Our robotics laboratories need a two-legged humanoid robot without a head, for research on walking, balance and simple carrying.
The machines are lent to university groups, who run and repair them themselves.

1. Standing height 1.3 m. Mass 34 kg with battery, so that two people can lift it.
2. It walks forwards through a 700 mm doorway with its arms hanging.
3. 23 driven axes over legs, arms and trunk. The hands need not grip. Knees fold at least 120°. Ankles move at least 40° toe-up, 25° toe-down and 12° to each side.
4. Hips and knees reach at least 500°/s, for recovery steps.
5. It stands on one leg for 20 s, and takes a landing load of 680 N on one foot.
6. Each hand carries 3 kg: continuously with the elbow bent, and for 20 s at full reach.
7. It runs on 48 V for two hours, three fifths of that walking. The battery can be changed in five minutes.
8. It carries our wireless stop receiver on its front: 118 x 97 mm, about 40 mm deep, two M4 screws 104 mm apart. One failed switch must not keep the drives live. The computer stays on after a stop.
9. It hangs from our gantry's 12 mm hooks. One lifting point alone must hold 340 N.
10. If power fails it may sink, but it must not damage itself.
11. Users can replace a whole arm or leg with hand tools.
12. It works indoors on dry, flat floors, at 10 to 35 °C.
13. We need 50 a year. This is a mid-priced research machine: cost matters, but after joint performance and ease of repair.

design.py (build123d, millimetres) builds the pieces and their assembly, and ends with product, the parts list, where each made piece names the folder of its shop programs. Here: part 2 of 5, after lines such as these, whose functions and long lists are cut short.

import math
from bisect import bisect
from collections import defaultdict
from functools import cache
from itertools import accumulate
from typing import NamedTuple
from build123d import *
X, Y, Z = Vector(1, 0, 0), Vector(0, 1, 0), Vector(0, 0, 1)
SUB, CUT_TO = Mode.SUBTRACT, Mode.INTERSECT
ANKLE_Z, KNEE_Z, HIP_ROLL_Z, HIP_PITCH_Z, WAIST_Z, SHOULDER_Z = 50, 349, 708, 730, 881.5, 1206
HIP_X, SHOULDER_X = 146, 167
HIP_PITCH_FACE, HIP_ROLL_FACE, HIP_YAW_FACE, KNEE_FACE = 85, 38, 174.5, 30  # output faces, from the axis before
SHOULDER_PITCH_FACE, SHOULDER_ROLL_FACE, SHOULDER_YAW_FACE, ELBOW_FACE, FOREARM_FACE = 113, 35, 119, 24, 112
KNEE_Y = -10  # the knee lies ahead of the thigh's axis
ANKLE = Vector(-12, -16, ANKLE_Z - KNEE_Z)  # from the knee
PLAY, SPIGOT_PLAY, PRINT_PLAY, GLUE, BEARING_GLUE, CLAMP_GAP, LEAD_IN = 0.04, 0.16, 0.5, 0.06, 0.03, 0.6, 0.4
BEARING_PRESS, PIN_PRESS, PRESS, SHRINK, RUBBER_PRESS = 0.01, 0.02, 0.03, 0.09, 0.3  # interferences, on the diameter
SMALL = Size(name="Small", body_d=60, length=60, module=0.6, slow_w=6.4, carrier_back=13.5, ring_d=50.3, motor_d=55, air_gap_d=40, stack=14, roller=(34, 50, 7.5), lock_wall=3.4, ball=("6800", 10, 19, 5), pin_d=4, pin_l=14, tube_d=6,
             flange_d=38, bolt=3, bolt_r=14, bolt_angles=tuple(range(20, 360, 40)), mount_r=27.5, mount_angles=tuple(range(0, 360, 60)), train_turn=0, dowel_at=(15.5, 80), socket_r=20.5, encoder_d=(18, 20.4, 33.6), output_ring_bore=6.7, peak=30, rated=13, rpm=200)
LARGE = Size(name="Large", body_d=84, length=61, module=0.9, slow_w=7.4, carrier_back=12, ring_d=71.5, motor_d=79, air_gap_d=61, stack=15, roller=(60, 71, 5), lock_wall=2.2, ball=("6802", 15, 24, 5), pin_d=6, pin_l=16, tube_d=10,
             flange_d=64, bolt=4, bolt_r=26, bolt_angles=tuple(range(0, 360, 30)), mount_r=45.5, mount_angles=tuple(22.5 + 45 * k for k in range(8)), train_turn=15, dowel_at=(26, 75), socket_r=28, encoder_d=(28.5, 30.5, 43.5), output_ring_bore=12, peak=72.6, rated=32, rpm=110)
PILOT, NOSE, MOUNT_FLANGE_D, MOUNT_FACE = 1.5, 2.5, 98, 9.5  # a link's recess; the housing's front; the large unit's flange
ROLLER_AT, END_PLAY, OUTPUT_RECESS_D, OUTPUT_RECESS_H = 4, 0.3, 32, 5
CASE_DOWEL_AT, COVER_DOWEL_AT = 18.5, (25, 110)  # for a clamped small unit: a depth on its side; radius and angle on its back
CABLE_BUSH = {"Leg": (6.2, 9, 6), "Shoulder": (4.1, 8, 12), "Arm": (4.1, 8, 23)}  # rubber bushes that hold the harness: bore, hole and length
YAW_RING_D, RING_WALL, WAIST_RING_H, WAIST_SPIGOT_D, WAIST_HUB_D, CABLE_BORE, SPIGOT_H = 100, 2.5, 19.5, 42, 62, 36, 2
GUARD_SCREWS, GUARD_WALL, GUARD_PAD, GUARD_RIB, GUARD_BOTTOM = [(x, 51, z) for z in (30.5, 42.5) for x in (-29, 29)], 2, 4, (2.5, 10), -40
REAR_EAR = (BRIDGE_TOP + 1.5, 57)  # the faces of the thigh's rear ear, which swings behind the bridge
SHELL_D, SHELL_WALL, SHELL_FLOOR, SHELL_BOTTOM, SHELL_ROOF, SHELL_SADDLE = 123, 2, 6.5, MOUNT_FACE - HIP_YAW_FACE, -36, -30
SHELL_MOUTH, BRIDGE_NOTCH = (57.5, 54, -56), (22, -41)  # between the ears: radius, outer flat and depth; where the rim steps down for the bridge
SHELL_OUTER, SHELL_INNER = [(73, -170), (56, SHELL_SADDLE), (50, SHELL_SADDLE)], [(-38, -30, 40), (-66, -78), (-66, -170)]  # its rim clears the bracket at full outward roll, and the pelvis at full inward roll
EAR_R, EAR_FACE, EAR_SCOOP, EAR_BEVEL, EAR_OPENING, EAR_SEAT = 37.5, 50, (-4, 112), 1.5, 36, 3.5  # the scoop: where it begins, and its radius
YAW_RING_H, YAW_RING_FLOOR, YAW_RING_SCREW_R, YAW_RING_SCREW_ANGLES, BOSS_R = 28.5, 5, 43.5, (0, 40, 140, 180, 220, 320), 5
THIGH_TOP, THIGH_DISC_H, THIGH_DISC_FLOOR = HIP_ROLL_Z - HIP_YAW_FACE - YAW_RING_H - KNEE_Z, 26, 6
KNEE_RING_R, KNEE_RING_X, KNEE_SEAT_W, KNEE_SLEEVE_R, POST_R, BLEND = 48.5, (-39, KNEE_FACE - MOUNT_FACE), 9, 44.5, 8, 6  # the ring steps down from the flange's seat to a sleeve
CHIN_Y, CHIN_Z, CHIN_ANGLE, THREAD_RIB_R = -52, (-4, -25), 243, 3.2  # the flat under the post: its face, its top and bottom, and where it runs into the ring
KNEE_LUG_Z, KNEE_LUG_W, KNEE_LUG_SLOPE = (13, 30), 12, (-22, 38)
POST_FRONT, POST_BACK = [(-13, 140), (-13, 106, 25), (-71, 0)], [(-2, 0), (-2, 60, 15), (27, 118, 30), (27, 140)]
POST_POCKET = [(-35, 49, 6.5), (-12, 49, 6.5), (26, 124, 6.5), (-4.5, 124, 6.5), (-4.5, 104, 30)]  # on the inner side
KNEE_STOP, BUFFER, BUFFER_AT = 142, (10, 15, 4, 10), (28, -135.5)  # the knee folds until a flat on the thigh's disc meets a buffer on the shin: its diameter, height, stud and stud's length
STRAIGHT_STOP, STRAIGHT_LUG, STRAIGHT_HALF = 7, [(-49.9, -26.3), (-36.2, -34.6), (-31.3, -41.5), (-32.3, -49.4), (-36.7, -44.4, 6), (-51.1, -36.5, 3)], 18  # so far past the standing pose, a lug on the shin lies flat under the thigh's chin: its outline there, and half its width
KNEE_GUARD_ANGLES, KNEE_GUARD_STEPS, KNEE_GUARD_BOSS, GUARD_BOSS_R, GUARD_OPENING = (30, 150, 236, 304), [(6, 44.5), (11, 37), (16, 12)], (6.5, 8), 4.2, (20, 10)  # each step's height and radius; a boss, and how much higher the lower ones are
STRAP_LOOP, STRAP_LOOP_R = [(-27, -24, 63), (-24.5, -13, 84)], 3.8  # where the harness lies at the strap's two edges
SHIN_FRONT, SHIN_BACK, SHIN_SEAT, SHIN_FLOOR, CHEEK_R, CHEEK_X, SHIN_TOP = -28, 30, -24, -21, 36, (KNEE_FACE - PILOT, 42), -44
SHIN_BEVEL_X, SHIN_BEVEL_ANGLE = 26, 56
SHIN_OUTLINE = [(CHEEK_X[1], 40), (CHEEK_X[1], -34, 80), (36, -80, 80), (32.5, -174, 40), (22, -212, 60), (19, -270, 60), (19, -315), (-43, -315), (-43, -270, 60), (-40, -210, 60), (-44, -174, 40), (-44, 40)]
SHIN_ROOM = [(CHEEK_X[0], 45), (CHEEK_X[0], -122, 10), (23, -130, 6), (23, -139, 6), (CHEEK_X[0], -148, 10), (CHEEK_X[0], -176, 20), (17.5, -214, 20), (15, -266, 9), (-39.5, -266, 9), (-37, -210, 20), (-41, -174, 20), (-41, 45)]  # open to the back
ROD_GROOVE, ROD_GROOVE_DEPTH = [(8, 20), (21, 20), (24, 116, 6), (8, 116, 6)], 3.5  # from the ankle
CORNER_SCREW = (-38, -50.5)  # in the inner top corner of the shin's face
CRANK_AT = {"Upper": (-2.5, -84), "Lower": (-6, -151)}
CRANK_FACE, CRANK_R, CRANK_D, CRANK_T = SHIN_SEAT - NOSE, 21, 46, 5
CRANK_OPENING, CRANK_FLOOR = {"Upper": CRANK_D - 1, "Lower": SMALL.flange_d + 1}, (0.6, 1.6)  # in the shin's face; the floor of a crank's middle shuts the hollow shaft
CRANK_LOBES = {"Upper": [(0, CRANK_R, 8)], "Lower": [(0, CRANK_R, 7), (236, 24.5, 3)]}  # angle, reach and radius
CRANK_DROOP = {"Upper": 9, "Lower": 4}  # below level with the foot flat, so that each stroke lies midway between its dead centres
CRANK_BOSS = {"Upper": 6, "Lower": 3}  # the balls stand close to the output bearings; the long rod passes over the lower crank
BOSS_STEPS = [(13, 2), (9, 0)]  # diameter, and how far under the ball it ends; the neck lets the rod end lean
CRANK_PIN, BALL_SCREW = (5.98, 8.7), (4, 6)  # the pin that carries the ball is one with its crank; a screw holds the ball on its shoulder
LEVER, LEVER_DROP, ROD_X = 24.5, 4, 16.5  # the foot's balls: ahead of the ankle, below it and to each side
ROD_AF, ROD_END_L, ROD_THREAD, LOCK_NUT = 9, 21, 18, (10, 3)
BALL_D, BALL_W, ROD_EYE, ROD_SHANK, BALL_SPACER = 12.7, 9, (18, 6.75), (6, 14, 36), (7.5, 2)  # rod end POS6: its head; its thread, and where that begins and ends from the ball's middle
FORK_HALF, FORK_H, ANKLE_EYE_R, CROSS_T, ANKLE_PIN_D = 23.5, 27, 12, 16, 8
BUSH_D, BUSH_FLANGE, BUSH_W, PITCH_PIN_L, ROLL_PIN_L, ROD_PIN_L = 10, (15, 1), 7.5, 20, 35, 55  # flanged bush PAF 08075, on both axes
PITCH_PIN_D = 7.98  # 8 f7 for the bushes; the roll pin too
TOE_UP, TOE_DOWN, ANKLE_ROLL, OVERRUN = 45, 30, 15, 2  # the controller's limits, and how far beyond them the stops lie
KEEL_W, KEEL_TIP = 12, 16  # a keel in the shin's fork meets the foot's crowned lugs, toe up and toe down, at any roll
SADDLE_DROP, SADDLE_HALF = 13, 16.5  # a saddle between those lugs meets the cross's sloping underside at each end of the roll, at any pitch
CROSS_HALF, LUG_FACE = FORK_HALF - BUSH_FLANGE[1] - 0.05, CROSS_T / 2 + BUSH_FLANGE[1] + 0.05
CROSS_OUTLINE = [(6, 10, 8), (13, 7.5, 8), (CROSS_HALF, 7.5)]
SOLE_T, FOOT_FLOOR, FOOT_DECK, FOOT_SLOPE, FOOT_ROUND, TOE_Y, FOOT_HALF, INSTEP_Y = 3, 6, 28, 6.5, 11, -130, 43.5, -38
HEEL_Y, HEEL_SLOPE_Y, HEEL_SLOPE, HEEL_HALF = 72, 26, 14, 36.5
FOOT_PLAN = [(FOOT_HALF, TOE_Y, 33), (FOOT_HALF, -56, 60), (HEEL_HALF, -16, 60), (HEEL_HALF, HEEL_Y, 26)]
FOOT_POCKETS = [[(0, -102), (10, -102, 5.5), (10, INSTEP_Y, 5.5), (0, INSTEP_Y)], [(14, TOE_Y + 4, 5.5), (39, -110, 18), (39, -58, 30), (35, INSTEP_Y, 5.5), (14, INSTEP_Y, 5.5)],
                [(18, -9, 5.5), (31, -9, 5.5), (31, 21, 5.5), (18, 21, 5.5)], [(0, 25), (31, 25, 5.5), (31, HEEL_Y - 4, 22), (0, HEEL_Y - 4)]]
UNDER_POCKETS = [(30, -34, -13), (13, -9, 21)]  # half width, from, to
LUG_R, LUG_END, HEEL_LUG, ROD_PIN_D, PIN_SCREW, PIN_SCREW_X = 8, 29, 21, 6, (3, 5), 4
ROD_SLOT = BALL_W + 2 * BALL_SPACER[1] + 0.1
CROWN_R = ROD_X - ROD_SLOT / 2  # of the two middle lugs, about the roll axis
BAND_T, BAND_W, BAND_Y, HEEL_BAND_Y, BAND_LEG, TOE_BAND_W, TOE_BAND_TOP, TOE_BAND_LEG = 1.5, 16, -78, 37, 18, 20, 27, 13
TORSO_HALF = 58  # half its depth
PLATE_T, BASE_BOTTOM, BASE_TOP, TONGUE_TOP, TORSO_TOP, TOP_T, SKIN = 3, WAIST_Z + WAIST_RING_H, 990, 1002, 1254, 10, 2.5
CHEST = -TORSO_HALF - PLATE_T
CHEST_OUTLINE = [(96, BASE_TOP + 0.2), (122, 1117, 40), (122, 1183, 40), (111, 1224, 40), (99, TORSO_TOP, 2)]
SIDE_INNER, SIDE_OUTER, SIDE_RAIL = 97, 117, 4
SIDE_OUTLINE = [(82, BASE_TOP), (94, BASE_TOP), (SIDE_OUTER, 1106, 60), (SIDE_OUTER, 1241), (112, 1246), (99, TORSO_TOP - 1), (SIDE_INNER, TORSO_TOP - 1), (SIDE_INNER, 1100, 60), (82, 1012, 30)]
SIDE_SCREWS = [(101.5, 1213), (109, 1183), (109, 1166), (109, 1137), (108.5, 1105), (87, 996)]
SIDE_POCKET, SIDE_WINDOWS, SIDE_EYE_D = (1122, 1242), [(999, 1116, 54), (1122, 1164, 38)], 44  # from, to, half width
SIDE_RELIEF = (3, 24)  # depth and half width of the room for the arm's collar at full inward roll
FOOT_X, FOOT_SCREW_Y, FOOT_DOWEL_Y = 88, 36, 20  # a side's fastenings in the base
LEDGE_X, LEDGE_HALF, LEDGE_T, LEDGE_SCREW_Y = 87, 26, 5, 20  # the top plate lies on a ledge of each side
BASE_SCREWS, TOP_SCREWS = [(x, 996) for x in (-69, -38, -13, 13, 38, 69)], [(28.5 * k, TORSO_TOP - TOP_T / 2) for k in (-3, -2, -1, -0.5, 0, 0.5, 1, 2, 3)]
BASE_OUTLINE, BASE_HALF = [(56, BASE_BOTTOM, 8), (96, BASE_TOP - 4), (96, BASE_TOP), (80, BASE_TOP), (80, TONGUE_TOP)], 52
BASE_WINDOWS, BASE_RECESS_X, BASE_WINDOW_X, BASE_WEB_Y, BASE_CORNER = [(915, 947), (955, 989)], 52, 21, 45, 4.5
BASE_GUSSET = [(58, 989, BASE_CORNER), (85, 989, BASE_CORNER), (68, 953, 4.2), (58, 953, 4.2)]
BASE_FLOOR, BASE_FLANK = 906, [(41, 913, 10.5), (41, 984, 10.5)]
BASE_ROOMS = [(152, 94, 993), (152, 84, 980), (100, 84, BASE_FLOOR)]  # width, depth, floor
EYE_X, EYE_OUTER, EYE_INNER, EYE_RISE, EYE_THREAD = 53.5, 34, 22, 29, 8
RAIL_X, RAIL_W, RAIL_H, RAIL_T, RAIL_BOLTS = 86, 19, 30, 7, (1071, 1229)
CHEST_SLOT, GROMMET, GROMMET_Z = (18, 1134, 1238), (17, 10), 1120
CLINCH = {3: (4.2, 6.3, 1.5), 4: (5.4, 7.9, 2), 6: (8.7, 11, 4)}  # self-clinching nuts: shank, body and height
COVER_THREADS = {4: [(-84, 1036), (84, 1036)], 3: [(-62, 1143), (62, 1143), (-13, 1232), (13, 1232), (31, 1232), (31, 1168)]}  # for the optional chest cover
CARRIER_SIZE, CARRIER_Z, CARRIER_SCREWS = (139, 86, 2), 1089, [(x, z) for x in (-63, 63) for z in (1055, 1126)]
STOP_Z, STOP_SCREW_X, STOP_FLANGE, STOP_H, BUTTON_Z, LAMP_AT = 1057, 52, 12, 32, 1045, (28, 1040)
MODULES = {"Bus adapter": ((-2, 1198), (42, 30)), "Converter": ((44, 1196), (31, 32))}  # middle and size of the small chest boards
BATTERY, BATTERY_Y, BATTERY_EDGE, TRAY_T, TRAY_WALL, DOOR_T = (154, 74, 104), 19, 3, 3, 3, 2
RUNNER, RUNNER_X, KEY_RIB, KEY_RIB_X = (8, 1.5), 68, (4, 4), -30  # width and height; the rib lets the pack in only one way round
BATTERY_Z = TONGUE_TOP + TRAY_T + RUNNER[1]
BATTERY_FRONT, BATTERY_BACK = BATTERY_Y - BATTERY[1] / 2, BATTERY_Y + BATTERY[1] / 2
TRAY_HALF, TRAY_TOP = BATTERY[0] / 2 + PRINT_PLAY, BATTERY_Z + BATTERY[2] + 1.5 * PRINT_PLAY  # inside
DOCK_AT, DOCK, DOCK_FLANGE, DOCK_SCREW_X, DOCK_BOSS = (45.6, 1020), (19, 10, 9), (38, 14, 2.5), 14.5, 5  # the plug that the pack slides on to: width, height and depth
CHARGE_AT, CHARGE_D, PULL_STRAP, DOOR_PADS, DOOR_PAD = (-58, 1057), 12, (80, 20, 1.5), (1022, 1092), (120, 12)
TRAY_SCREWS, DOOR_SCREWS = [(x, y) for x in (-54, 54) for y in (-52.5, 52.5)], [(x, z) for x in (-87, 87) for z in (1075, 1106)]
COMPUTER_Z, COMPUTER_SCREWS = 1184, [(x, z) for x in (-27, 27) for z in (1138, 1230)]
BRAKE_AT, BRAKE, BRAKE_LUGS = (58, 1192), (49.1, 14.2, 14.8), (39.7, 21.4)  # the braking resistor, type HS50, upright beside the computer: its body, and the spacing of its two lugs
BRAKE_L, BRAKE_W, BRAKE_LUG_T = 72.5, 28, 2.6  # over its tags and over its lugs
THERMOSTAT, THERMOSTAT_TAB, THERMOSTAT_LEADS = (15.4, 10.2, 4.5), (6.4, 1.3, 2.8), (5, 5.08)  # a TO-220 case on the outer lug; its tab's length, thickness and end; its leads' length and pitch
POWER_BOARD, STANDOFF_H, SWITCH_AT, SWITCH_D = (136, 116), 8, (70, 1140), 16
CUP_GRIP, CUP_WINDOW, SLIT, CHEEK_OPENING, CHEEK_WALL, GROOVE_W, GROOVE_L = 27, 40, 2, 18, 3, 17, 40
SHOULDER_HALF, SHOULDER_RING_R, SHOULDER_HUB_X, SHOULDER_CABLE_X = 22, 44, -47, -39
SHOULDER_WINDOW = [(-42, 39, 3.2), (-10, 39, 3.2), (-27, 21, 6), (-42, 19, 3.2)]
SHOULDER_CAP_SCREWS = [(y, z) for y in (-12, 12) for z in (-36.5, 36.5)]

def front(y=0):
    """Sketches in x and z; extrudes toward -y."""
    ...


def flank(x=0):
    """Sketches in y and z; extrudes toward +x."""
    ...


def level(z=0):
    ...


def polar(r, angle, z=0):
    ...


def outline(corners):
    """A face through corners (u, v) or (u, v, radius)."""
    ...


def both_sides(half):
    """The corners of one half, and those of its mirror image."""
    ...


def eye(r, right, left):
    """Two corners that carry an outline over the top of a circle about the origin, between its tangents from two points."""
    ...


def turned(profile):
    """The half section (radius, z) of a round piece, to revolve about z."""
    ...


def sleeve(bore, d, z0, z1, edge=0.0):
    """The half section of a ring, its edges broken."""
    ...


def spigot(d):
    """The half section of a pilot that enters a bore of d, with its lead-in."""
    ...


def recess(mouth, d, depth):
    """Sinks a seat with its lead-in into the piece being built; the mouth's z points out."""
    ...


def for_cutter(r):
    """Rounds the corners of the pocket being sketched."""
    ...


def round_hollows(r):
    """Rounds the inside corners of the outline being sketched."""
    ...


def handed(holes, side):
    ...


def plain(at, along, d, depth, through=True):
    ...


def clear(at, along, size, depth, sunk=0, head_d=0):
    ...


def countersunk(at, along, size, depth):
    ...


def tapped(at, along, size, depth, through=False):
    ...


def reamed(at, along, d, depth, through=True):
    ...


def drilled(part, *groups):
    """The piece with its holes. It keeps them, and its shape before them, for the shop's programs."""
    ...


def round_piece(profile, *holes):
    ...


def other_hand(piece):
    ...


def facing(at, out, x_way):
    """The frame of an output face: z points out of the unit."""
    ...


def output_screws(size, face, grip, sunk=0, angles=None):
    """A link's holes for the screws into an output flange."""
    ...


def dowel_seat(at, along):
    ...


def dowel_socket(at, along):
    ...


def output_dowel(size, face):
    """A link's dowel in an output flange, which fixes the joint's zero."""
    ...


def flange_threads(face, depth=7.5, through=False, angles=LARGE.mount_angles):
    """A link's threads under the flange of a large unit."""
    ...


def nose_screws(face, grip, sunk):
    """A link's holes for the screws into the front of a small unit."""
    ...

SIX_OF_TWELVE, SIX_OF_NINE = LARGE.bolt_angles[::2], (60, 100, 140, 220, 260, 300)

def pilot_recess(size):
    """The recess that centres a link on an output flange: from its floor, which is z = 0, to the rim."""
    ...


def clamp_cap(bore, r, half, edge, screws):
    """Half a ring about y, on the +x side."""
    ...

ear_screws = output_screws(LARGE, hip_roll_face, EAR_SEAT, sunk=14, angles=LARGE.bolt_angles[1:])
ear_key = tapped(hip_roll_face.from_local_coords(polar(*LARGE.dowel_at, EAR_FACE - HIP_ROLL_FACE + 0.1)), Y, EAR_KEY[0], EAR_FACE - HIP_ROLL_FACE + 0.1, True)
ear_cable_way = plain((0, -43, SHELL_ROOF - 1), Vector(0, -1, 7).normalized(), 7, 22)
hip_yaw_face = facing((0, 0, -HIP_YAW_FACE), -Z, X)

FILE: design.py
def shell_profile():
    r, bore, room, floor = SHELL_D / 2, (LARGE.body_d + SPIGOT_PLAY) / 2, SHELL_D / 2 - SHELL_WALL, SHELL_BOTTOM + SHELL_FLOOR
    neck = HIP_ROLL_FACE - 2
    return [(bore + LEAD_IN, SHELL_BOTTOM), (r - 5, SHELL_BOTTOM), (r, SHELL_BOTTOM + 3.5, 4), (r, EAR_R + 1), (neck, EAR_R + 1), (neck, SHELL_ROOF), (EAR_FACE, SHELL_ROOF), (SHELL_MOUTH[0] - 0.5, SHELL_MOUTH[2]), (room, SHELL_MOUTH[2] - 20),
            (room, floor), (bore, floor), (bore, SHELL_BOTTOM + LEAD_IN)]


@cache
def make_left_thigh_shell():
    """Its outer side runs straight up to the ears; the inner one is cut away in a slope."""
    scoop_z, scoop_r = EAR_SCOOP
    with BuildPart() as part:
        revolve(turned(shell_profile()), Axis.Z)
        with BuildSketch(front()):
            add(outline([*SHELL_OUTER, *eye(EAR_R, SHELL_OUTER[-1], SHELL_INNER[0]), *SHELL_INNER]))
        extrude(amount=SHELL_D, both=True, mode=CUT_TO)
        for x, (y, z) in ((SHELL_D, (-HIP_ROLL_FACE, SHELL_SADDLE)), (0, BRIDGE_NOTCH)):
            with BuildSketch(flank(x)):
                add(outline([(REAR_EAR[0], z), (REAR_EAR[0], 2 * EAR_R), (y, 2 * EAR_R), (y, z)]))
            extrude(amount=-2 * SHELL_D, mode=SUB)
        with BuildSketch():
            Circle(SHELL_MOUTH[0])
            add(outline([(SHELL_MOUTH[1], -HIP_ROLL_FACE), (SHELL_MOUTH[1], REAR_EAR[0]), (-SHELL_D, REAR_EAR[0]), (-SHELL_D, -HIP_ROLL_FACE)]), mode=CUT_TO)
            for_cutter(10.5)
        extrude(amount=2 * SHELL_ROOF, mode=SUB)
        with BuildSketch(flank()):
            for way, face in ((1, REAR_EAR[1]), (-1, EAR_FACE)):
                add(outline([(way * face, 2 * EAR_R), (way * face, scoop_z - scoop_r, scoop_r), (way * (face + scoop_r), scoop_z - scoop_r), (way * (face + scoop_r), 2 * EAR_R)]))
        extrude(amount=SHELL_D, both=True, mode=SUB)
        chamfer(part.edges().filter_by(GeomType.BSPLINE).sort_by(Axis.Y)[0], EAR_BEVEL)  # round the front ear's oval
        for way, d in ((1, EAR_OPENING), (-1, LARGE.ball[2] + BEARING_GLUE)):
            with BuildSketch(front()):
                Circle(d / 2)
            extrude(amount=way * SHELL_D, mode=SUB)
    return drilled(part, ear_screws, [ear_cable_way, ear_key], flange_threads(hip_yaw_face, SHELL_FLOOR, True))


def make_right_thigh_shell():
    return other_hand(make_left_thigh_shell())


def ear_bush_profile():
    bore, pilot, r = OUTPUT_RECESS_D / 2 - 2, (OUTPUT_RECESS_D - PLAY) / 2, (EAR_OPENING + SHRINK) / 2
    return [(bore, -2), (pilot - LEAD_IN, -2), (pilot, LEAD_IN - 2), (pilot, 0.2), (r - LEAD_IN, 0.2), (r, 0.2 + LEAD_IN), (r, EAR_SEAT), (bore + 1.5, EAR_SEAT), (bore, 2)]


@cache
def make_ear_bush():
    """Centres the ear on the roll output and guards the cable; z = 0 is the output face."""
    return round_piece(ear_bush_profile())


yaw_ring_screws = output_screws(LARGE, Plane.XY, YAW_RING_FLOOR, angles=SIX_OF_TWELVE)
YAW_RING_BORE, BOSS_TOP = YAW_RING_D - 2 * RING_WALL, YAW_RING_H - SPIGOT_H


def yaw_ring_profile():
    r, bore = YAW_RING_D / 2, YAW_RING_BORE / 2
    return [(r - 1.5, -PILOT), (r, 0), (r, YAW_RING_H - 0.6), (r - 0.6, YAW_RING_H), (bore + LEAD_IN, YAW_RING_H), (bore, YAW_RING_H - LEAD_IN), (bore, BOSS_TOP), (YAW_RING_SCREW_R - BOSS_R - 1, BOSS_TOP),
            (YAW_RING_SCREW_R - BOSS_R - 1, YAW_RING_FLOOR), (CABLE_BORE / 2, YAW_RING_FLOOR), (CABLE_BORE / 2, 0), *pilot_recess(LARGE)]


def room_between_bosses(plane, r, back=None):
    """The hollow of the yaw ring, and of the disc that closes it"""
    with BuildSketch(plane) as room:
        Circle(r)
        with Locations(*[polar(YAW_RING_SCREW_R, a) for a in YAW_RING_SCREW_ANGLES]):
            Circle(BOSS_R, mode=SUB)
        if back:
            with Locations((0, back)):
                Rectangle(2 * r, r, align=(Align.CENTER, Align.MIN), mode=SUB)
        for_cutter(6.5)
    return room.sketch


@cache
def make_yaw_ring():
    with BuildPart() as part:
        revolve(turned(yaw_ring_profile()), Axis.Z)
        extrude(room_between_bosses(level(YAW_RING_FLOOR), YAW_RING_BORE / 2 - 0.5), YAW_RING_H, Z, mode=SUB)
    return drilled(part, yaw_ring_screws, output_dowel(LARGE, Plane.XY), [tapped(polar(YAW_RING_SCREW_R, a, BOSS_TOP), -Z, 4, 10) for a in YAW_RING_SCREW_ANGLES])


# ---- Lower thigh
knee_face = facing((KNEE_FACE, 0, 0), X, -Z)
THIGH_DISC_Z = THIGH_TOP - THIGH_DISC_H
lower_thigh_screws = [countersunk(polar(YAW_RING_SCREW_R, a, THIGH_DISC_Z) - Y * KNEE_Y, Z, 4, THIGH_DISC_H + SPIGOT_H) for a in YAW_RING_SCREW_ANGLES]
knee_guard_spots = [Vector(KNEE_RING_X[0], p.X, p.Y) for p in (polar(LARGE.mount_r - 0.3, a) for a in KNEE_GUARD_ANGLES)]
THIGH_CABLE = Vector(-31.5, -KNEE_Y - 12, THIGH_DISC_Z + THIGH_DISC_FLOOR)


def post(grow=0.0):
    """Upright under the disc, then slanting forward; its front edges are round."""
    with BuildPart() as part:
        with BuildSketch(flank()):
            add(outline(POST_FRONT + POST_BACK))
            if grow:
                offset(amount=grow, kind=Kind.INTERSECTION)
        extrude(amount=KNEE_RING_X[1] + grow, both=True)
        ahead = [face for face in part.faces() if face.normal_at().Y < -0.5]
        fillet([edge for face in ahead for edge in face.edges() if abs(edge.center().X) > 1], POST_R + grow)
    return part.part

@cache
def make_left_lower_thigh():
    """The post runs down into a flat chin. Beside it the ring steps down to a sleeve, with a lug and ribs for the guard's screws."""
    r, axis, (inner, outer), (low, high) = YAW_RING_D / 2, Plane((0, -KNEE_Y, 0)), KNEE_RING_X, KNEE_LUG_Z
    neck = [(u, THIGH_TOP + v) for u, v in spigot(YAW_RING_BORE)[1:]]
    with BuildPart() as part:
        add(post())
        revolve(axis * turned([(0, THIGH_DISC_Z), (r - 1, THIGH_DISC_Z), (r, THIGH_DISC_Z + 1), (r, THIGH_TOP - 0.6), (r - 0.6, THIGH_TOP), *neck]), Axis(axis.origin, Z))
        fillet(part.edges(Select.NEW), BLEND)
        split(bisect_by=front(CHIN_Y), keep=Keep.BOTTOM)
        for radius, width in ((KNEE_RING_R, KNEE_SEAT_W), (KNEE_SLEEVE_R, 2 * outer)):
            with BuildSketch(flank(outer)):
                Circle(radius)
                with Locations(POST_BACK[0]):
                    Rectangle(POST_R, KNEE_RING_R + 7.5, align=(Align.MAX, Align.MIN))
                round_hollows(6.2)
            extrude(amount=-width)
        with BuildSketch(flank(outer)):
            Circle(KNEE_SLEEVE_R)
            add(outline([KNEE_LUG_SLOPE, (-KNEE_SLEEVE_R, high), (-KNEE_SLEEVE_R, CHIN_Z[0]), (CHIN_Y, CHIN_Z[0]), (CHIN_Y, CHIN_Z[1], 2), tuple(polar(KNEE_RING_R, CHIN_ANGLE))[:2]]))
            with Locations(*[(p.Y, p.Z) for p in knee_guard_spots if p.Y > 0]):
                Circle(THREAD_RIB_R)
            round_hollows(6.2)
        extrude(amount=inner - outer)
        for x, width, z0, z1 in ((-outer, 2 * outer, CHIN_Z[0], 0), (inner, KNEE_LUG_W, low, high)):
            with BuildSketch(flank(x)):
                add(outline([(-KNEE_SLEEVE_R, z0), (CHIN_Y, z0), (CHIN_Y, z1, 4 * (z1 > 0)), (-KNEE_SLEEVE_R, z1)]))
            extrude(amount=width)
        recess(facing((outer, 0, 0), X, -Z), LARGE.body_d + PLAY, LARGE.length)
        with BuildSketch(flank(outer - 4)):
            add(outline(POST_POCKET))
        extrude(amount=inner - outer, mode=SUB)
        extrude(room_between_bosses(axis.offset(THIGH_CABLE.Z), YAW_RING_BORE / 2 - 2, back=36), THIGH_DISC_H, Z, mode=SUB)
        with BuildSketch(flank()), Locations(Rot(Z=KNEE_STOP) * Pos(SHIN_BACK + BUFFER[1], BUFFER_AT[1])):
            Rectangle(20, 50, align=(Align.MAX, Align.CENTER))
        extrude(amount=r, both=True, mode=SUB)
    return drilled(part, lower_thigh_screws, flange_threads(knee_face), [tapped(p, X, 3, 6.5) for p in knee_guard_spots], [plain(THIGH_CABLE, -Z, CABLE_BUSH["Leg"][1], THIGH_DISC_FLOOR + 1)])


def make_right_lower_thigh():
    return other_hand(make_left_lower_thigh())


def drum(steps, wall=0.0):
    """A stepped round cover over a unit's back, open to +x, or the room in it."""
    heights, corners = [0, *(h - wall for h, _ in steps)], []
    for below, h, (_, r) in zip(heights, heights[1:], steps):
        corners += [(-below, r - wall), (1 - h, r - wall), (-h, r - wall - 1)]
    return Solid.revolve(outline([(0, 0), *corners, (-heights[-1], 0)]), 360, Axis.X)


def guard_bosses(screws):
    return [Solid.make_cylinder(GUARD_BOSS_R, h.depth + h.head_h, Plane((0, h.at.Y, h.at.Z), z_dir=-X)) for h in screws]


knee_guard_screws = [clear((-KNEE_GUARD_BOSS[0], p.Y, p.Z), X, 3, KNEE_GUARD_BOSS[0], KNEE_GUARD_BOSS[1] * (p.Z < 0), head_d=6.2) for p in knee_guard_spots]


@cache
def make_knee_guard():
    """A stepped, ribbed back for the knee unit, with an opening for the harness over its plug."""
    (face, r), (hub, hub_r) = KNEE_GUARD_STEPS[1:]
    with BuildPart() as part:
        add(drum(KNEE_GUARD_STEPS))
        add(drum(KNEE_GUARD_STEPS[:-1], GUARD_WALL), mode=SUB)
        add(guard_bosses(knee_guard_screws))
        with BuildSketch(flank(-face)), PolarLocations((r + hub_r) / 2 - 2, 6):
            Rectangle(r - hub_r, GUARD_RIB[0])
        extrude(amount=(face - hub) / 2)
        with BuildSketch(flank()), Locations((0, -LARGE.socket_r)):
            SlotOverall(*GUARD_OPENING)
        extrude(amount=-hub, mode=SUB)
    return drilled(part, knee_guard_screws)


@cache
def make_strap():
    """Hook-and-loop tape round the left lower thigh and its harness."""
    with BuildPart() as part:
        for grow, mode in ((1.3, Mode.ADD), (0.04, SUB)):
            r = STRAP_LOOP_R + grow
            add(post(grow), mode=mode)
            add(Solid.make_loft([(level(z) * outline([(-12, y - r + 3), (-12, y + r + 10), (x - r, y + r, r - 0.5), (x - r, y - r, r - 0.5)])).outer_wire() for x, y, z in STRAP_LOOP], True), mode=mode)
        split(bisect_by=level(STRAP_LOOP[0][2] + 0.5))
        split(bisect_by=level(STRAP_LOOP[1][2] - 0.5), keep=Keep.BOTTOM)
    return part.part.solid()


# ---- Shin and ankle
crank_faces = {name: facing((x, CRANK_FACE, z), -Y, Z) for name, (x, z) in CRANK_AT.items()}
shin_screws, shin_dowel = output_screws(LARGE, knee_face, 7, sunk=6, angles=LARGE.bolt_angles[1:]), output_dowel(LARGE, knee_face)
shin_nose_screws = {name: nose_screws(face, 2.3, sunk=2) for name, face in crank_faces.items()}
buffer_thread = tapped((BUFFER_AT[0], SHIN_BACK, BUFFER_AT[1]), -Y, BUFFER[2], BUFFER[3] + 1.5)


corner_thread = tapped((CORNER_SCREW[0], SHIN_FRONT, CORNER_SCREW[1]), Y, 3, SHIN_FLOOR - SHIN_FRONT, True)


def crown(drop):
    """The section of the foot's middle lugs, about the roll axis."""
    return outline(both_sides([(CROWN_R, -drop), (CROWN_R, CROWN_R, CROWN_R)]))


@cache
def make_left_shin():
    y, z = ANKLE.Y, ANKLE.Z
    ahead, behind = (SHIN_FRONT, -48, 40), (SHIN_BACK, -50, 40)
    with BuildPart() as part:
        with BuildSketch(front()):
            add(outline(SHIN_OUTLINE))
        extrude(amount=40, both=True)
        with BuildSketch(flank()):
            add(outline([behind, *eye(CHEEK_R, behind, ahead), ahead, (SHIN_FRONT, z - ANKLE_EYE_R, ANKLE_EYE_R), (y + ANKLE_EYE_R - 1, z - ANKLE_EYE_R, ANKLE_EYE_R), (0, z + 36, 60), (SHIN_BACK, -180, 40)]))
        extrude(amount=50, both=True, mode=CUT_TO)
        up, rise = TOE_UP + OVERRUN, LUG_END * math.sin(math.radians(ANKLE_ROLL + OVERRUN))
        for way in (1, -1):  # room for the foot's outer lugs and the rod ends, as it rolls at full toe-up
            with BuildSketch(flank(ANKLE.X + way * KEEL_W / 2)), Locations(Pos(y, z) * Rot(Z=-up) * Pos(-LEVER, rise / 2 - LEVER_DROP)):
                SlotCenterToCenter(rise, ROD_EYE[0] + 1, rotation=90)
            extrude(amount=way * 40, mode=SUB)
        with BuildSketch(Plane((SHIN_BEVEL_X, SHIN_FRONT, 0), x_dir=polar(1, SHIN_BEVEL_ANGLE - 90), z_dir=polar(1, SHIN_BEVEL_ANGLE + 180))):
            add(outline([(0, -260), (30, -260), (30, -22), (0, -52, 25)]))
        extrude(amount=40, both=True, mode=SUB)
        with BuildSketch(flank(CHEEK_X[0])):
            Circle(KNEE_RING_R + 2.5)
            add(outline(both_sides([(45, 10), (45, SHIN_TOP)])))
        extrude(amount=-80, mode=SUB)
        with BuildSketch(front(SHIN_FLOOR)):
            add(outline(SHIN_ROOM))
        extrude(amount=SHIN_SEAT - 2 * SHIN_BACK, mode=SUB)
        for x, height in CRANK_AT.values():
            recess(facing((x, SHIN_FLOOR, height), Y, X), SMALL.body_d + PLAY, SHIN_FLOOR - SHIN_SEAT)
        with BuildSketch(front()):
            for name, middle in CRANK_AT.items():
                with Locations(middle):
                    Circle(CRANK_OPENING[name] / 2)
            add(Pos(ANKLE.X, z) * outline(both_sides([(FORK_HALF, -20), (FORK_HALF, FORK_H, 6.5), (KEEL_W / 2, FORK_H, 5.5), (KEEL_W / 2, KEEL_TIP)])))
        extrude(amount=40, both=True, mode=SUB)
        for lug in (-Y.rotate(Axis.X, -up), Y.rotate(Axis.X, TOE_DOWN + OVERRUN)):  # the keel's flanks are the lugs' seats
            with BuildSketch(Plane(ANKLE, x_dir=X * -round(lug.Y), z_dir=lug)):
                add(crown(CROWN_R))
            extrude(amount=45, mode=SUB)
        with BuildSketch(front(SHIN_FRONT)):
            for way in (1, -1):
                add(Pos(ANKLE.X, z) * outline([(way * u, *rest) for u, *rest in ROD_GROOVE]))
        extrude(amount=-ROD_GROOVE_DEPTH, mode=SUB)
        recess(facing((CHEEK_X[0], 0, 0), -X, -Z), LARGE.flange_d + PLAY, PILOT)
        with BuildSketch(flank(CHEEK_X[1] - 5)), Locations((0, -LARGE.bolt_r)):  # the cable's way
            SlotCenterToCenter(2 * LARGE.bolt_r, GROOVE_W, rotation=90)
        extrude(amount=-90, mode=SUB)
        with BuildSketch(flank()):  # keeps a dead knee from buckling backwards
            add(Rot(Z=STRAIGHT_STOP) * outline(STRAIGHT_LUG))
        extrude(amount=STRAIGHT_HALF, both=True)
    return drilled(part, shin_screws, shin_dowel, *shin_nose_screws.values(), [buffer_thread, corner_thread, reamed((ANKLE.X + 31, y, z), -X, BUSH_D, 62)])


def make_right_shin():
    return other_hand(make_left_shin())


crank_screws = output_screws(SMALL, Plane.XY, CRANK_T - 3.2, sunk=3.4, angles=SMALL.bolt_angles[1:-1])
crank_dowels = {"Upper": output_dowel(SMALL, Plane.XY), "Lower": [dowel_seat(polar(SMALL.dowel_at[0], way * SMALL.dowel_at[1]), Z) for way in (1, -1)]}


def crank(name, d, hub_d, hand=1):
    """On an output face, its pin toward +x. A hub that is wider than the flange is centred on it; two dowels locate the other."""
    head, boss, rim = SHIN_SEAT - SHIN_FRONT - NOSE + 1, CRANK_BOSS[name], PILOT * (hub_d > SMALL.flange_d)
    with BuildPart() as part:
        with BuildSketch(level(-rim)):
            Circle(hub_d / 2)
        extrude(amount=head + rim)
        with BuildSketch(level(head)):
            add(lobed(d / 2, *[(hand * angle % 360, *rest) for angle, *rest in CRANK_LOBES[name]]))
        extrude(amount=CRANK_T - head)
        for step_d, under in BOSS_STEPS:
            with BuildSketch(level(CRANK_T)), Locations((CRANK_R, 0)):
                Circle(step_d / 2)
            extrude(amount=boss - under)
        with BuildSketch(level(CRANK_T + boss)), Locations((CRANK_R, 0)):
            Circle(CRANK_PIN[0] / 2)
        extrude(amount=CRANK_PIN[1])
        chamfer(part.faces().sort_by(Axis.Z)[-1].edges(), 0.3)
        if rim:
            recess(facing((0, 0, -rim), -Z, X), SMALL.flange_d + PLAY, rim)
        for z, way in zip(CRANK_FLOOR, (-1, 1)):
            with BuildSketch(level(z)):
                Circle(CHEEK_OPENING / 2)
            extrude(amount=way * CRANK_T, mode=SUB)
    return drilled(part, crank_screws, crank_dowels[name], [tapped((CRANK_R, 0, CRANK_T + boss + CRANK_PIN[1]), -Z, BALL_SCREW[0], BALL_SCREW[1] + 0.8)])


def lobed(r, *lobes):
    """A crank's outline: its disc, drawn out to round lobes (angle, reach, radius)."""
    lobes, corners = sorted(lobes), []
    for (angle, reach, tip), following in zip(lobes, [*lobes[1:], (lobes[0][0] + 360, *lobes[0][1:])]):
        spread, next_spread = (math.degrees(math.acos((r - t) / d)) for d, t in ((reach, tip), following[1:]))
        corners.append((*tuple(polar(r / math.cos(math.radians(spread)), angle))[:2], tip))
        step = (following[0] - next_spread - angle - spread) / 3
        corners += [(*tuple(polar(r / math.cos(math.radians(step / 2)), angle + spread + step * (k + 0.5)))[:2], r) for k in range(3)]
    return outline(corners)


@cache
def make_upper_crank():
    return crank("Upper", CRANK_D, CRANK_D - 3)


@cache
def make_left_lower_crank():
    """A teardrop, its point up and outward."""
    return crank("Lower", SMALL.flange_d, SMALL.flange_d - 1)


@cache
def make_right_lower_crank():
    return crank("Lower", SMALL.flange_d, SMALL.flange_d - 1, -1)


def rod_ends(name):
    """The middles of a rod's two balls, from the knee. The long rod lies outside."""
    way, (x, z), pin = 1 if name == "Upper" else -1, CRANK_AT[name], polar(CRANK_R, -CRANK_DROOP[name])
    return Vector(x + way * pin.X, CRANK_FACE - CRANK_T - CRANK_BOSS[name] - BALL_W / 2, z + pin.Y), ANKLE + Vector(way * ROD_X, -LEVER, -LEVER_DROP)


def rod_length(name):
    top, bottom = rod_ends(name)
    return (top - bottom).length - 2 * ROD_END_L


def rod(name):
    with BuildPart() as part:
        with BuildSketch():
            RegularPolygon(ROD_AF / 2, 6, major_radius=False)
        extrude(amount=rod_length(name))
    return drilled(part, [tapped((0, 0, 0), Z, ROD_SHANK[0], ROD_THREAD), tapped((0, 0, rod_length(name)), -Z, ROD_SHANK[0], ROD_THREAD)])


@cache
def make_long_rod():
    return rod("Upper")


@cache
def make_short_rod():
    return rod("Lower")


@cache
def make_ankle_cross():
    """Each side of its underside lies flat on the foot's saddle at one end of the roll."""
    tilt, boss, arm = math.radians(ANKLE_ROLL + OVERRUN), CROSS_OUTLINE[0][1], CROSS_OUTLINE[-1][1]
    stop = [((SADDLE_DROP - drop * math.cos(tilt)) / math.sin(tilt), -drop) for drop in (arm, boss)]
    with BuildPart() as part:
        with BuildSketch(front()):
            add(outline(both_sides([*CROSS_OUTLINE, (CROSS_HALF, -arm), *stop])))
        extrude(amount=CROSS_T / 2, both=True)
    return drilled(part, [reamed((0, -CROSS_T / 2, 0), Y, PITCH_PIN_D - PRESS, CROSS_T), reamed((CROSS_HALF, 0, 0), -X, PITCH_PIN_D - PRESS, 2 * CROSS_HALF)])


def pull_pin(d, length):
    """With an M5 thread in its upper end, to draw it out by."""
    return round_piece(sleeve(0, d, 0, length, 0.3), [tapped((0, 0, length), -Z, 5, 8)])


@cache
def make_pitch_pin():
    return pull_pin(PITCH_PIN_D, PITCH_PIN_L)


@cache
def make_roll_pin():
    return pull_pin(PITCH_PIN_D, ROLL_PIN_L)


def ball_spacer_profile():
    return sleeve(ROD_PIN_D + 0.1, BALL_SPACER[0], 0, BALL_SPACER[1])


@cache
def make_ball_spacer():
    """Beside a rod end's ball in the foot, so that the rod can lean 21 degrees"""
    return round_piece(ball_spacer_profile())


# ---- Foot
INSTEP, HEEL = (Plane((0, y, FOOT_DECK), x_dir=X, z_dir=Z.rotate(Axis.X, slope)) for y, slope in ((INSTEP_Y, FOOT_SLOPE), (HEEL_SLOPE_Y, -HEEL_SLOPE)))
pin_screws = [tapped((x, -LEVER - LUG_R, ANKLE_Z - LEVER_DROP), Y, PIN_SCREW[0], LUG_R - 2, True) for x in (-PIN_SCREW_X, PIN_SCREW_X)]


def foot_under(slope):
    """The foot's block, cut off at a slope and rounded."""
    with BuildPart() as part:
        with BuildSketch(level(SOLE_T)):
            add(outline(both_sides(FOOT_PLAN)))
        extrude(amount=80)
        split(bisect_by=slope, keep=Keep.BOTTOM)
        fillet(part.faces().sort_by(Axis.Z)[-1].edges(), FOOT_ROUND)
    return part.part


def middle_lugs():
    """One each side of the cross. They are crowned about the roll axis, so they meet the keel alike at any roll."""
    base, nose, top = FOOT_DECK - 1, -LEVER - LUG_R, ANKLE_Z + CROWN_R + 0.5
    with BuildPart() as part:
        with BuildSketch(front(HEEL_LUG)), Locations((0, ANKLE_Z)):
            add(crown(ANKLE_Z - base))
        extrude(amount=HEEL_LUG - nose)
        with BuildSketch(flank()):
            add(outline([(nose, base), (nose, top, LUG_R), (-LUG_FACE, top), (-LUG_FACE, base)]))
            add(outline([(LUG_FACE, base), (LUG_FACE, top), (HEEL_LUG, top), (HEEL_LUG, base)]))
        extrude(amount=ROD_X, both=True, mode=CUT_TO)
    return part.part


@cache
def make_foot():
    pin_z = ANKLE_Z - LEVER_DROP
    with BuildPart() as part:
        add(foot_under(INSTEP))
        add(foot_under(HEEL), mode=CUT_TO)
        split(bisect_by=level(FOOT_DECK), keep=Keep.BOTTOM)
        with BuildSketch(level(FOOT_FLOOR)):
            for pocket in FOOT_POCKETS:
                add([outline([(way * x, *rest) for x, *rest in pocket]) for way in (1, -1)])
        extrude(amount=FOOT_DECK, mode=SUB)
        with BuildSketch(level(FOOT_DECK - 5)):
            add([outline(both_sides([(half, y0, 5.5), (half, y1, 5.5)])) for half, y0, y1 in UNDER_POCKETS])
        extrude(amount=-FOOT_DECK, mode=SUB)
        add(middle_lugs())
        with BuildSketch(level(FOOT_DECK - 1)):
            add(outline(both_sides([(CROWN_R, -17), (CROWN_R, -13, 6), (SADDLE_HALF, -5, 4), (SADDLE_HALF, 5, 4), (CROWN_R, 13, 6), (CROWN_R, 17)])))
        extrude(amount=ANKLE_Z - SADDLE_DROP - FOOT_DECK + 1)
        for way in (1, -1):
            with BuildSketch(flank(way * LUG_END)), Locations((-LEVER, 0)):
                add(outline(both_sides([(LUG_R, FOOT_DECK - 1), (LUG_R, pin_z + LUG_R, LUG_R)])))
            extrude(amount=way * (ROD_X + ROD_SLOT / 2 - LUG_END))
    return drilled(part, [reamed((0, HEEL_LUG, ANKLE_Z), -Y, BUSH_D, HEEL_LUG + ROLL_PIN_L / 2, False), reamed((LUG_END, -LEVER, pin_z), -X, ROD_PIN_D - PIN_PRESS, 2 * LUG_END)], pin_screws)


@cache
def make_sole():
    with BuildPart() as part:
        with BuildSketch():
            add(outline(both_sides(FOOT_PLAN)))
            offset(amount=BAND_T)
        extrude(amount=SOLE_T)
    return drilled(part)


def band_over(half):
    """z = 0 lies on the foot's slope."""
    with BuildPart() as part:
        with BuildSketch(front()):
            add(outline(both_sides([(half + BAND_T, -BAND_LEG), (half + BAND_T, BAND_T, FOOT_ROUND + BAND_T)])))
            add(outline(both_sides([(half, -BAND_LEG), (half, 0, FOOT_ROUND)])), mode=SUB)
        extrude(amount=BAND_W / 2, both=True)
    return drilled(part)


@cache
def make_foot_band():
    return band_over(FOOT_HALF)


@cache
def make_heel_band():
    return band_over(HEEL_HALF)


@cache
def make_toe_band():
    """Round the toe; the origin is where the instep's plane meets the toe's front."""
    down, shift = polar(1, -90 - FOOT_SLOPE), BAND_T * math.tan(math.radians(45 - FOOT_SLOPE / 2))
    foot, out = down * TOE_BAND_LEG, polar(BAND_T, 180 - FOOT_SLOPE)
    with BuildPart() as part:
        with BuildSketch(flank()):
            add(outline([(TOE_BAND_TOP, 0), (TOE_BAND_TOP, BAND_T), (-shift, BAND_T, FOOT_ROUND + BAND_T), tuple(foot + out)[:2], tuple(foot)[:2], (0, 0, FOOT_ROUND)]))
        extrude(amount=TOE_BAND_W / 2, both=True)
    return drilled(part)


# ---- Torso
base_screws = output_screws(LARGE, facing((0, 0, BASE_BOTTOM), Z, X), BASE_FLOOR - BASE_BOTTOM, angles=SIX_OF_TWELVE)
shoulder_pitch_face = facing((SHOULDER_PITCH_FACE, 0, SHOULDER_Z), X, Z)
side_nose_screws = nose_screws(shoulder_pitch_face, 3.2, sunk=3.5)
foot_screws = [clear((FOOT_X, y, SIDE_WINDOWS[0][0]), -Z, 4, SIDE_WINDOWS[0][0] - BASE_TOP) for y in (-FOOT_SCREW_Y, FOOT_SCREW_Y)]
foot_dowels = [dowel_seat((FOOT_X, y, BASE_TOP), Z) for y in (-FOOT_DOWEL_Y, FOOT_DOWEL_Y)]
LEDGE_TOP, LEDGE_MIDDLE = TORSO_TOP - TOP_T, (LEDGE_X + SIDE_INNER) / 2
top_screws = [countersunk((x, y, TORSO_TOP), -Z, 3, TOP_T) for x in (-LEDGE_MIDDLE, LEDGE_MIDDLE) for y in (-LEDGE_SCREW_Y, LEDGE_SCREW_Y)]
top_dowels = [dowel_seat((x, 0, LEDGE_TOP), Z) for x in (-LEDGE_MIDDLE, LEDGE_MIDDLE)]


def edge_threads(spots, size, depth):
    return [tapped((x, way * TORSO_HALF, z), Y * -way, size, depth) for x, z in spots for way in (-1, 1)]


@cache
def make_torso_base():
    with BuildPart() as part:
        with BuildSketch(front()):
            add(outline(both_sides(BASE_OUTLINE)))
        extrude(amount=70, both=True)
        with BuildSketch(flank()):
            add(outline(both_sides([(BASE_HALF, BASE_BOTTOM), (-CHEST, BASE_TOP - 4), (-CHEST, BASE_TOP), (TORSO_HALF, BASE_TOP), (TORSO_HALF, TONGUE_TOP)])))
            add(outline(both_sides(BASE_FLANK)), mode=SUB)
        extrude(amount=100, both=True, mode=CUT_TO)
        for width, depth, z in BASE_ROOMS:
            with BuildSketch(level(z)):
                RectangleRounded(width, depth, 10.5)
            extrude(amount=100, mode=SUB)
        for side in (1, -1):
            with BuildSketch(front(side * BASE_WEB_Y)):
                add([outline(both_sides([(BASE_RECESS_X, z, BASE_CORNER) for z in span])) for span in BASE_WINDOWS])
                add([outline([(way * x, *rest) for x, *rest in BASE_GUSSET]) for way in (1, -1)])
            extrude(amount=-side * 30, mode=SUB)
        with BuildSketch(front()):
            add([outline(both_sides([(BASE_WINDOW_X, z, BASE_CORNER) for z in span])) for span in BASE_WINDOWS])
        extrude(amount=70, both=True, mode=SUB)
        recess(facing((0, 0, BASE_BOTTOM), -Z, X), WAIST_SPIGOT_D, 10)
    feet = [tapped((h.at.X, h.at.Y, BASE_TOP), -Z, 4, 8.5, True) for h in foot_screws] + [dowel_socket(h.at, -Z) for h in foot_dowels]
    return drilled(part, base_screws, edge_threads(BASE_SCREWS, 4, 7), [tapped((x, y, TONGUE_TOP), -Z, 3, 6) for x, y in TRAY_SCREWS], feet, handed(feet, -1))

def side_pocket(plane, z0, z1, half, pad_r=0):
    """A pocket in a torso side that leaves a boss for each edge screw, and a pad for the unit."""
    with BuildSketch(plane) as pocket:
        add(outline(both_sides([(half, z0), (half, z1)])))
        with Locations(*[(way * TORSO_HALF, z) for way in (1, -1) for _, z in SIDE_SCREWS]):
            SlotOverall(23, 9, mode=SUB)
        with Locations((0, LEDGE_TOP - LEDGE_T)):
            Rectangle(2 * LEDGE_HALF, TOP_T, align=(Align.CENTER, Align.MIN), mode=SUB)
        if pad_r:
            with Locations((0, SHOULDER_Z)):
                Circle(pad_r, mode=SUB)
                Rectangle(pad_r, z1 - z0, align=(Align.CENTER, Align.MIN), mode=SUB)
        for_cutter(5.5)
    return pocket.sketch


@cache
def make_torso_side():
    seat = SHOULDER_PITCH_FACE - NOSE
    with BuildPart() as part:
        with BuildSketch(front()):
            add(outline(SIDE_OUTLINE))
        extrude(amount=TORSO_HALF, both=True)
        extrude(side_pocket(flank(seat - 1), *SIDE_POCKET, TORSO_HALF - SIDE_RAIL), 30, -X, mode=SUB)
        extrude(side_pocket(flank(SIDE_OUTER - SKIN), *SIDE_POCKET, TORSO_HALF - SIDE_RAIL, SMALL.body_d / 2 + 2.5), 30, -X, mode=SUB)
        recess(facing((seat - 1, 0, SHOULDER_Z), -X, Z), SMALL.body_d + PLAY, 1)
        with BuildSketch(flank(seat)), Locations((0, SHOULDER_Z)):
            Circle(SIDE_EYE_D / 2)
        extrude(amount=SIDE_OUTER - seat, mode=SUB)
        for window in SIDE_WINDOWS:
            extrude(side_pocket(flank(SIDE_OUTER), *window), 50, -X, mode=SUB)
        with BuildSketch(flank(SIDE_OUTER - SIDE_RELIEF[0])), Locations((0, SIDE_POCKET[0])):
            Rectangle(2 * SIDE_RELIEF[1], 20)
        extrude(amount=SIDE_RELIEF[0], mode=SUB)
        with BuildSketch(flank(LEDGE_X)), Locations((0, LEDGE_TOP - LEDGE_T / 2)):
            Rectangle(2 * LEDGE_HALF, LEDGE_T)
        extrude(amount=SIDE_INNER - LEDGE_X)
    feet = [plain((h.at.X, h.at.Y, BASE_TOP), Z, h.d, h.depth) for h in foot_screws]
    ledge = [*[tapped((LEDGE_MIDDLE, y, LEDGE_TOP), -Z, 3, LEDGE_T, True) for y in (-LEDGE_SCREW_Y, LEDGE_SCREW_Y)], dowel_socket((LEDGE_MIDDLE, 0, LEDGE_TOP), -Z)]
    return drilled(part, side_nose_screws, edge_threads(SIDE_SCREWS, 4, 7), feet, foot_dowels, ledge)


@cache
def make_top_plate():
    with BuildPart() as part:
        with BuildSketch(level(TORSO_TOP)):
            Rectangle(2 * SIDE_INNER, 2 * TORSO_HALF)
        extrude(amount=-TOP_T)
        for x0, x1 in ((-EYE_X, EYE_X), (EYE_X, SIDE_INNER), (-SIDE_INNER, -EYE_X)):  # pockets between two ribs under the eyes
            with BuildSketch(level(TORSO_TOP - SKIN)):
                with Locations(((x0 + x1) / 2, 0)):
                    Rectangle(x1 - x0 - 8, 2 * TORSO_HALF - 20)
                with Locations((-EYE_X, 0), (EYE_X, 0)):
                    Circle(EYE_THREAD + 2, mode=SUB)
                with Locations((-SIDE_INNER, 0), (SIDE_INNER, 0)):
                    Rectangle(2 * (SIDE_INNER - LEDGE_X), 2 * LEDGE_HALF, mode=SUB)
                for_cutter(6.5)
            extrude(amount=TOP_T, dir=-Z, mode=SUB)
    return drilled(part, top_screws, top_dowels, edge_threads(TOP_SCREWS, 3, 7), [tapped((x, 0, TORSO_TOP), -Z, EYE_THREAD, TOP_T, True) for x in (-EYE_X, EYE_X)])


def through_chest(spots, size, above=0.0, grip=PLATE_T):
    return [clear((x, CHEST - above, z), Y, size, grip) for x, z in spots]


def chest_threads(spots, size):
    return [tapped((x, CHEST, z), Y, size, PLATE_T, True) for x, z in spots]


def nut_holes(nuts):
    return [reamed((x, CHEST, z), Y, CLINCH[size][0], PLATE_T) for size, spots in nuts.items() for x, z in spots]


def module_spots(name):
    (x, z), (w, h) = MODULES[name]
    return [(x + way * (w / 2 - 3.5), z + way * (h / 2 - 3.5)) for way in (-1, 1)]


plate_screws = {4: through_chest(both_sides(SIDE_SCREWS) + BASE_SCREWS, 4), 3: through_chest(TOP_SCREWS, 3)}
STOP_SCREWS = [(-STOP_SCREW_X, STOP_Z), (STOP_SCREW_X, STOP_Z)]
CHEST_NUTS = {4: STOP_SCREWS, 6: [(x, z) for x in (-RAIL_X, RAIL_X) for z in RAIL_BOLTS]}  # pressed in from behind
BACK_NUTS = {3: DOOR_SCREWS}
brake_screws = [clear((BRAKE_AT[0] + way * BRAKE_LUGS[1] / 2, TORSO_HALF - grip, BRAKE_AT[1] - way * BRAKE_LUGS[0] / 2), Y, 3, grip) for way, grip in ((1, BRAKE_LUG_T + THERMOSTAT_TAB[1]), (-1, BRAKE_LUG_T))]
THERMOSTAT_SEAT = brake_screws[0].at + Y * THERMOSTAT_TAB[1]


@cache
def make_chest_plate():
    with BuildPart() as part:
        with BuildSketch(front(-TORSO_HALF)):
            add(outline(both_sides(CHEST_OUTLINE)))
            add(outline(both_sides([(CHEST_SLOT[0] / 2, z, 5) for z in CHEST_SLOT[1:]])), mode=SUB)
            with Locations((0, GROMMET_Z)):
                SlotOverall(*GROMMET, mode=SUB)
            add(outline(both_sides([(STOP_SCREW_X - 8, STOP_Z + z, 8) for z in (-40, 40)])), mode=SUB)  # behind the stop receiver
        extrude(amount=PLATE_T)
    return drilled(part, *plate_screws.values(), through_chest(CARRIER_SCREWS, 3), nut_holes(CHEST_NUTS), *[chest_threads(spots, size) for size, spots in COVER_THREADS.items()], *[chest_threads(module_spots(name), 2.5) for name in MODULES])


@cache
def make_back_plate():
    """Drawn in the chest plate's place, and turned about to fit"""
    with BuildPart() as part:
        with BuildSketch(front(-TORSO_HALF)):
            add(outline(both_sides(CHEST_OUTLINE)))
            add(outline(both_sides([(TRAY_HALF + TRAY_WALL + PRINT_PLAY, z, 2) for z in (BATTERY_Z - 1, TRAY_TOP + TRAY_WALL + PRINT_PLAY)])), mode=SUB)
            with Locations((0, COMPUTER_Z)), GridLocations(0, 11, 1, 9):
                SlotOverall(42, 6, mode=SUB)
            with Locations((65, COMPUTER_Z + 11)), GridLocations(0, 11, 1, 7):
                SlotOverall(52, 6, mode=SUB)
            with Locations((-65, COMPUTER_Z - 50)), GridLocations(0, 11, 1, 2):  # below the braking resistor, which needs whole plate
                SlotOverall(52, 6, mode=SUB)
        extrude(amount=PLATE_T)
    brake = chest_threads([(-h.at.X, h.at.Z) for h in brake_screws], 3)
    return drilled(part, *plate_screws.values(), through_chest(COMPUTER_SCREWS, 3), nut_holes(BACK_NUTS), brake, [plain((SWITCH_AT[0], CHEST, SWITCH_AT[1]), Y, SWITCH_D + 0.3, PLATE_T)])


door_screws = through_chest(DOOR_SCREWS, 3, DOOR_T, DOOR_T)


@cache
def make_battery_door():
    """Holds the pack on its dock; the charger's plug goes in through it"""
    with BuildPart() as part:
        with BuildSketch(front(CHEST)):
            add(outline(both_sides([(84, TONGUE_TOP, 5), (94, 1066, 20), (94, 1117, 5)])))
            with Locations((-CHARGE_AT[0], CHARGE_AT[1])):
                Circle(CHARGE_D / 2 + 3, mode=SUB)
        extrude(amount=DOOR_T)
    return drilled(part, door_screws)


tray_screws = [countersunk((x, y, TONGUE_TOP + TRAY_T), -Z, 3, TRAY_T) for x, y in TRAY_SCREWS]
DOCK_SEAT = BATTERY_FRONT - TRAY_WALL - DOCK_BOSS
dock_screws = [plain((DOCK_AT[0] + x, DOCK_SEAT - DOCK_FLANGE[2], DOCK_AT[1]), Y, 3.2, DOCK_FLANGE[2]) for x in (-DOCK_SCREW_X, DOCK_SCREW_X)]


@cache
def make_battery_tray():
    """The pack slides in from the back, on two runners and under two lips, on to the dock in the front wall. The side walls end in the back plate's opening"""
    half, top, stop, back = TRAY_HALF, TRAY_TOP, BATTERY_FRONT, -CHEST - PRINT_PLAY
    with BuildPart() as part:
        with BuildSketch(front(back)):
            add(outline(both_sides([(half + TRAY_WALL, TONGUE_TOP), (half + TRAY_WALL, top + TRAY_WALL, 2)])))
        extrude(amount=back - stop + TRAY_WALL)
        with BuildSketch(front(back)):
            add(outline(both_sides([(half, TONGUE_TOP + TRAY_T), (half, top), (half - 12, top), (half - 12, top + 5)])))
        extrude(amount=back - stop, mode=SUB)
        with BuildSketch(front(back)):
            add(outline(both_sides([(half + TRAY_WALL, TONGUE_TOP), (half + TRAY_WALL, BATTERY_Z + 1)])))
        extrude(amount=PLATE_T, mode=SUB)
        with BuildSketch(flank()):  # the lips' lead-in
            add(outline([(back - 10, top), (back, top), (back, top + TRAY_WALL - 1)]))
        extrude(amount=half, both=True, mode=SUB)
        for x, width, height in ((-RUNNER_X, *RUNNER), (RUNNER_X, *RUNNER), (KEY_RIB_X, KEY_RIB[0], RUNNER[1] + KEY_RIB[1])):
            with BuildSketch(flank(x)):
                floor, end = TONGUE_TOP + TRAY_T, back - PLATE_T
                add(outline([(stop, floor), (end, floor), (end - 8, floor + height), (stop, floor + height)]))
            extrude(amount=width / 2, both=True)
        with BuildSketch(front(stop - TRAY_WALL)), Locations(DOCK_AT):
            RectangleRounded(*DOCK_FLANGE[:2], 3)
        extrude(amount=DOCK_BOSS)
        with BuildSketch(front(stop)), Locations(DOCK_AT):
            RectangleRounded(DOCK[0] + PRINT_PLAY, DOCK[1] + PRINT_PLAY, 2)
        extrude(amount=TRAY_WALL + DOCK_BOSS, mode=SUB)
        with BuildSketch(level(TONGUE_TOP)), Locations(*[(x, (stop + PLATE_T - back) / 2) for x, y in TRAY_SCREWS if y < 0]):
            Rectangle(14, back - PLATE_T + stop)
        extrude(amount=TRAY_T)
        with BuildSketch(level(TONGUE_TOP)):  # the duct behind the trunk harness
            add(outline(both_sides([(36, 8), (36, 38, 8)])))
            add(outline(both_sides([(36 - TRAY_WALL, 8), (36 - TRAY_WALL, 38 - TRAY_WALL, 6)])), mode=SUB)
        extrude(amount=BASE_FLOOR + 1 - TONGUE_TOP)
    return drilled(part, tray_screws, [plain(h.at + Y * h.depth, Y, 2.3, TRAY_WALL + DOCK_BOSS) for h in dock_screws])


rail_screws = [clear((0, CHEST - 7, z), Y, 6, 7, sunk=RAIL_H - 6, head_d=14) for z in RAIL_BOLTS]


@cache
def make_chest_rail():
    low, high = RAIL_BOLTS
    over = [(0, 12), (8, 12), (RAIL_H, -18, 3)]  # height over the plate, distance beyond the bolt
    under = [(0, -12), (RAIL_H - RAIL_T, -24, 6.5)]
    with BuildPart() as part:
        with BuildSketch(flank()):
            corners = [*[(h, low - d, *r) for h, d, *r in over], *[(h, high + d, *r) for h, d, *r in over[::-1]], *[(h, high + d, *r) for h, d, *r in under], *[(h, low - d, *r) for h, d, *r in under[::-1]]]
            add(outline([(CHEST - h, *rest) for h, *rest in corners]))
        extrude(amount=RAIL_W / 2, both=True)
    return drilled(part, rail_screws)


carrier_screws = through_chest(CARRIER_SCREWS, 3, CARRIER_SIZE[2], CARRIER_SIZE[2])


@cache
def make_carrier_plate():
    with BuildPart() as part:
        with BuildSketch(front(CHEST)):
            with Locations((0, CARRIER_Z)):
                RectangleRounded(*CARRIER_SIZE[:2], 3)
            with Locations((0, GROMMET_Z)):
                SlotOverall(*GROMMET, mode=SUB)
        extrude(amount=CARRIER_SIZE[2])
    return drilled(part, carrier_screws, through_chest(STOP_SCREWS, 4, CARRIER_SIZE[2], CARRIER_SIZE[2]))


# ---- Arm
SHOULDER_OUT = SHOULDER_PITCH_FACE - SHOULDER_X
shoulder_hub_face = facing((SHOULDER_OUT, 0, 0), X, -Y)
shoulder_bracket_screws = output_screws(SMALL, shoulder_hub_face, 6, sunk=49, angles=[a for a in SMALL.bolt_angles if a != 180])  # the cable leaves where the ninth would be
shoulder_dowels = [*output_dowel(SMALL, shoulder_hub_face), dowel_seat((-SMALL.body_d / 2, CASE_DOWEL_AT - SHOULDER_ROLL_FACE, 0), -X)]
shoulder_cap_screws = [clear((18.5, y, z), -X, 4, 18.5, sunk=12) for y, z in SHOULDER_CAP_SCREWS]


@cache
def make_shoulder_bracket():
    r = SHOULDER_RING_R
    with BuildPart() as part:
        with BuildSketch(front()):
            add(outline([(-CLAMP_GAP / 2, -r), (-CLAMP_GAP / 2, r), (SHOULDER_HUB_X, r, 5), (SHOULDER_HUB_X, -r, 5)]))
            Circle(SMALL.body_d / 2, mode=SUB)
        extrude(amount=SHOULDER_HALF, both=True)
        for side in (1, -1):
            with BuildSketch(front(side * SKIN / 2)):
                add([outline([(x, way * z, corner) for x, z, corner in SHOULDER_WINDOW]) for way in (1, -1)])
            extrude(amount=-side * SHOULDER_HALF, mode=SUB)
        with BuildSketch(flank(SHOULDER_HUB_X)):
            Circle(SHOULDER_HALF - 1)
        extrude(amount=SHOULDER_OUT - PILOT - SHOULDER_HUB_X)
        recess(facing((SHOULDER_OUT - PILOT, 0, 0), -X, Z), SMALL.flange_d + PLAY, PILOT)
    cable_way = [plain((SHOULDER_OUT, 0, 0), X, 12, 25), plain((SHOULDER_CABLE_X, SHOULDER_HALF, 0), -Y, CABLE_BUSH["Shoulder"][1], SHOULDER_HALF - 3)]
    return drilled(part, shoulder_bracket_screws, shoulder_dowels, cable_way, [tapped((-CLAMP_GAP / 2, y, z), -X, 4, 8) for y, z in SHOULDER_CAP_SCREWS])


@cache
def make_shoulder_cap():
    return clamp_cap(SMALL.body_d, SHOULDER_RING_R, SHOULDER_HALF, 2, shoulder_cap_screws)


def cheek_screws(k):
    return output_screws(SMALL, facing((0, -k.face, 0), -Y, -Z), k.outer - k.face - 3.2, sunk=3.4, angles=SMALL.bolt_angles[1:-1])
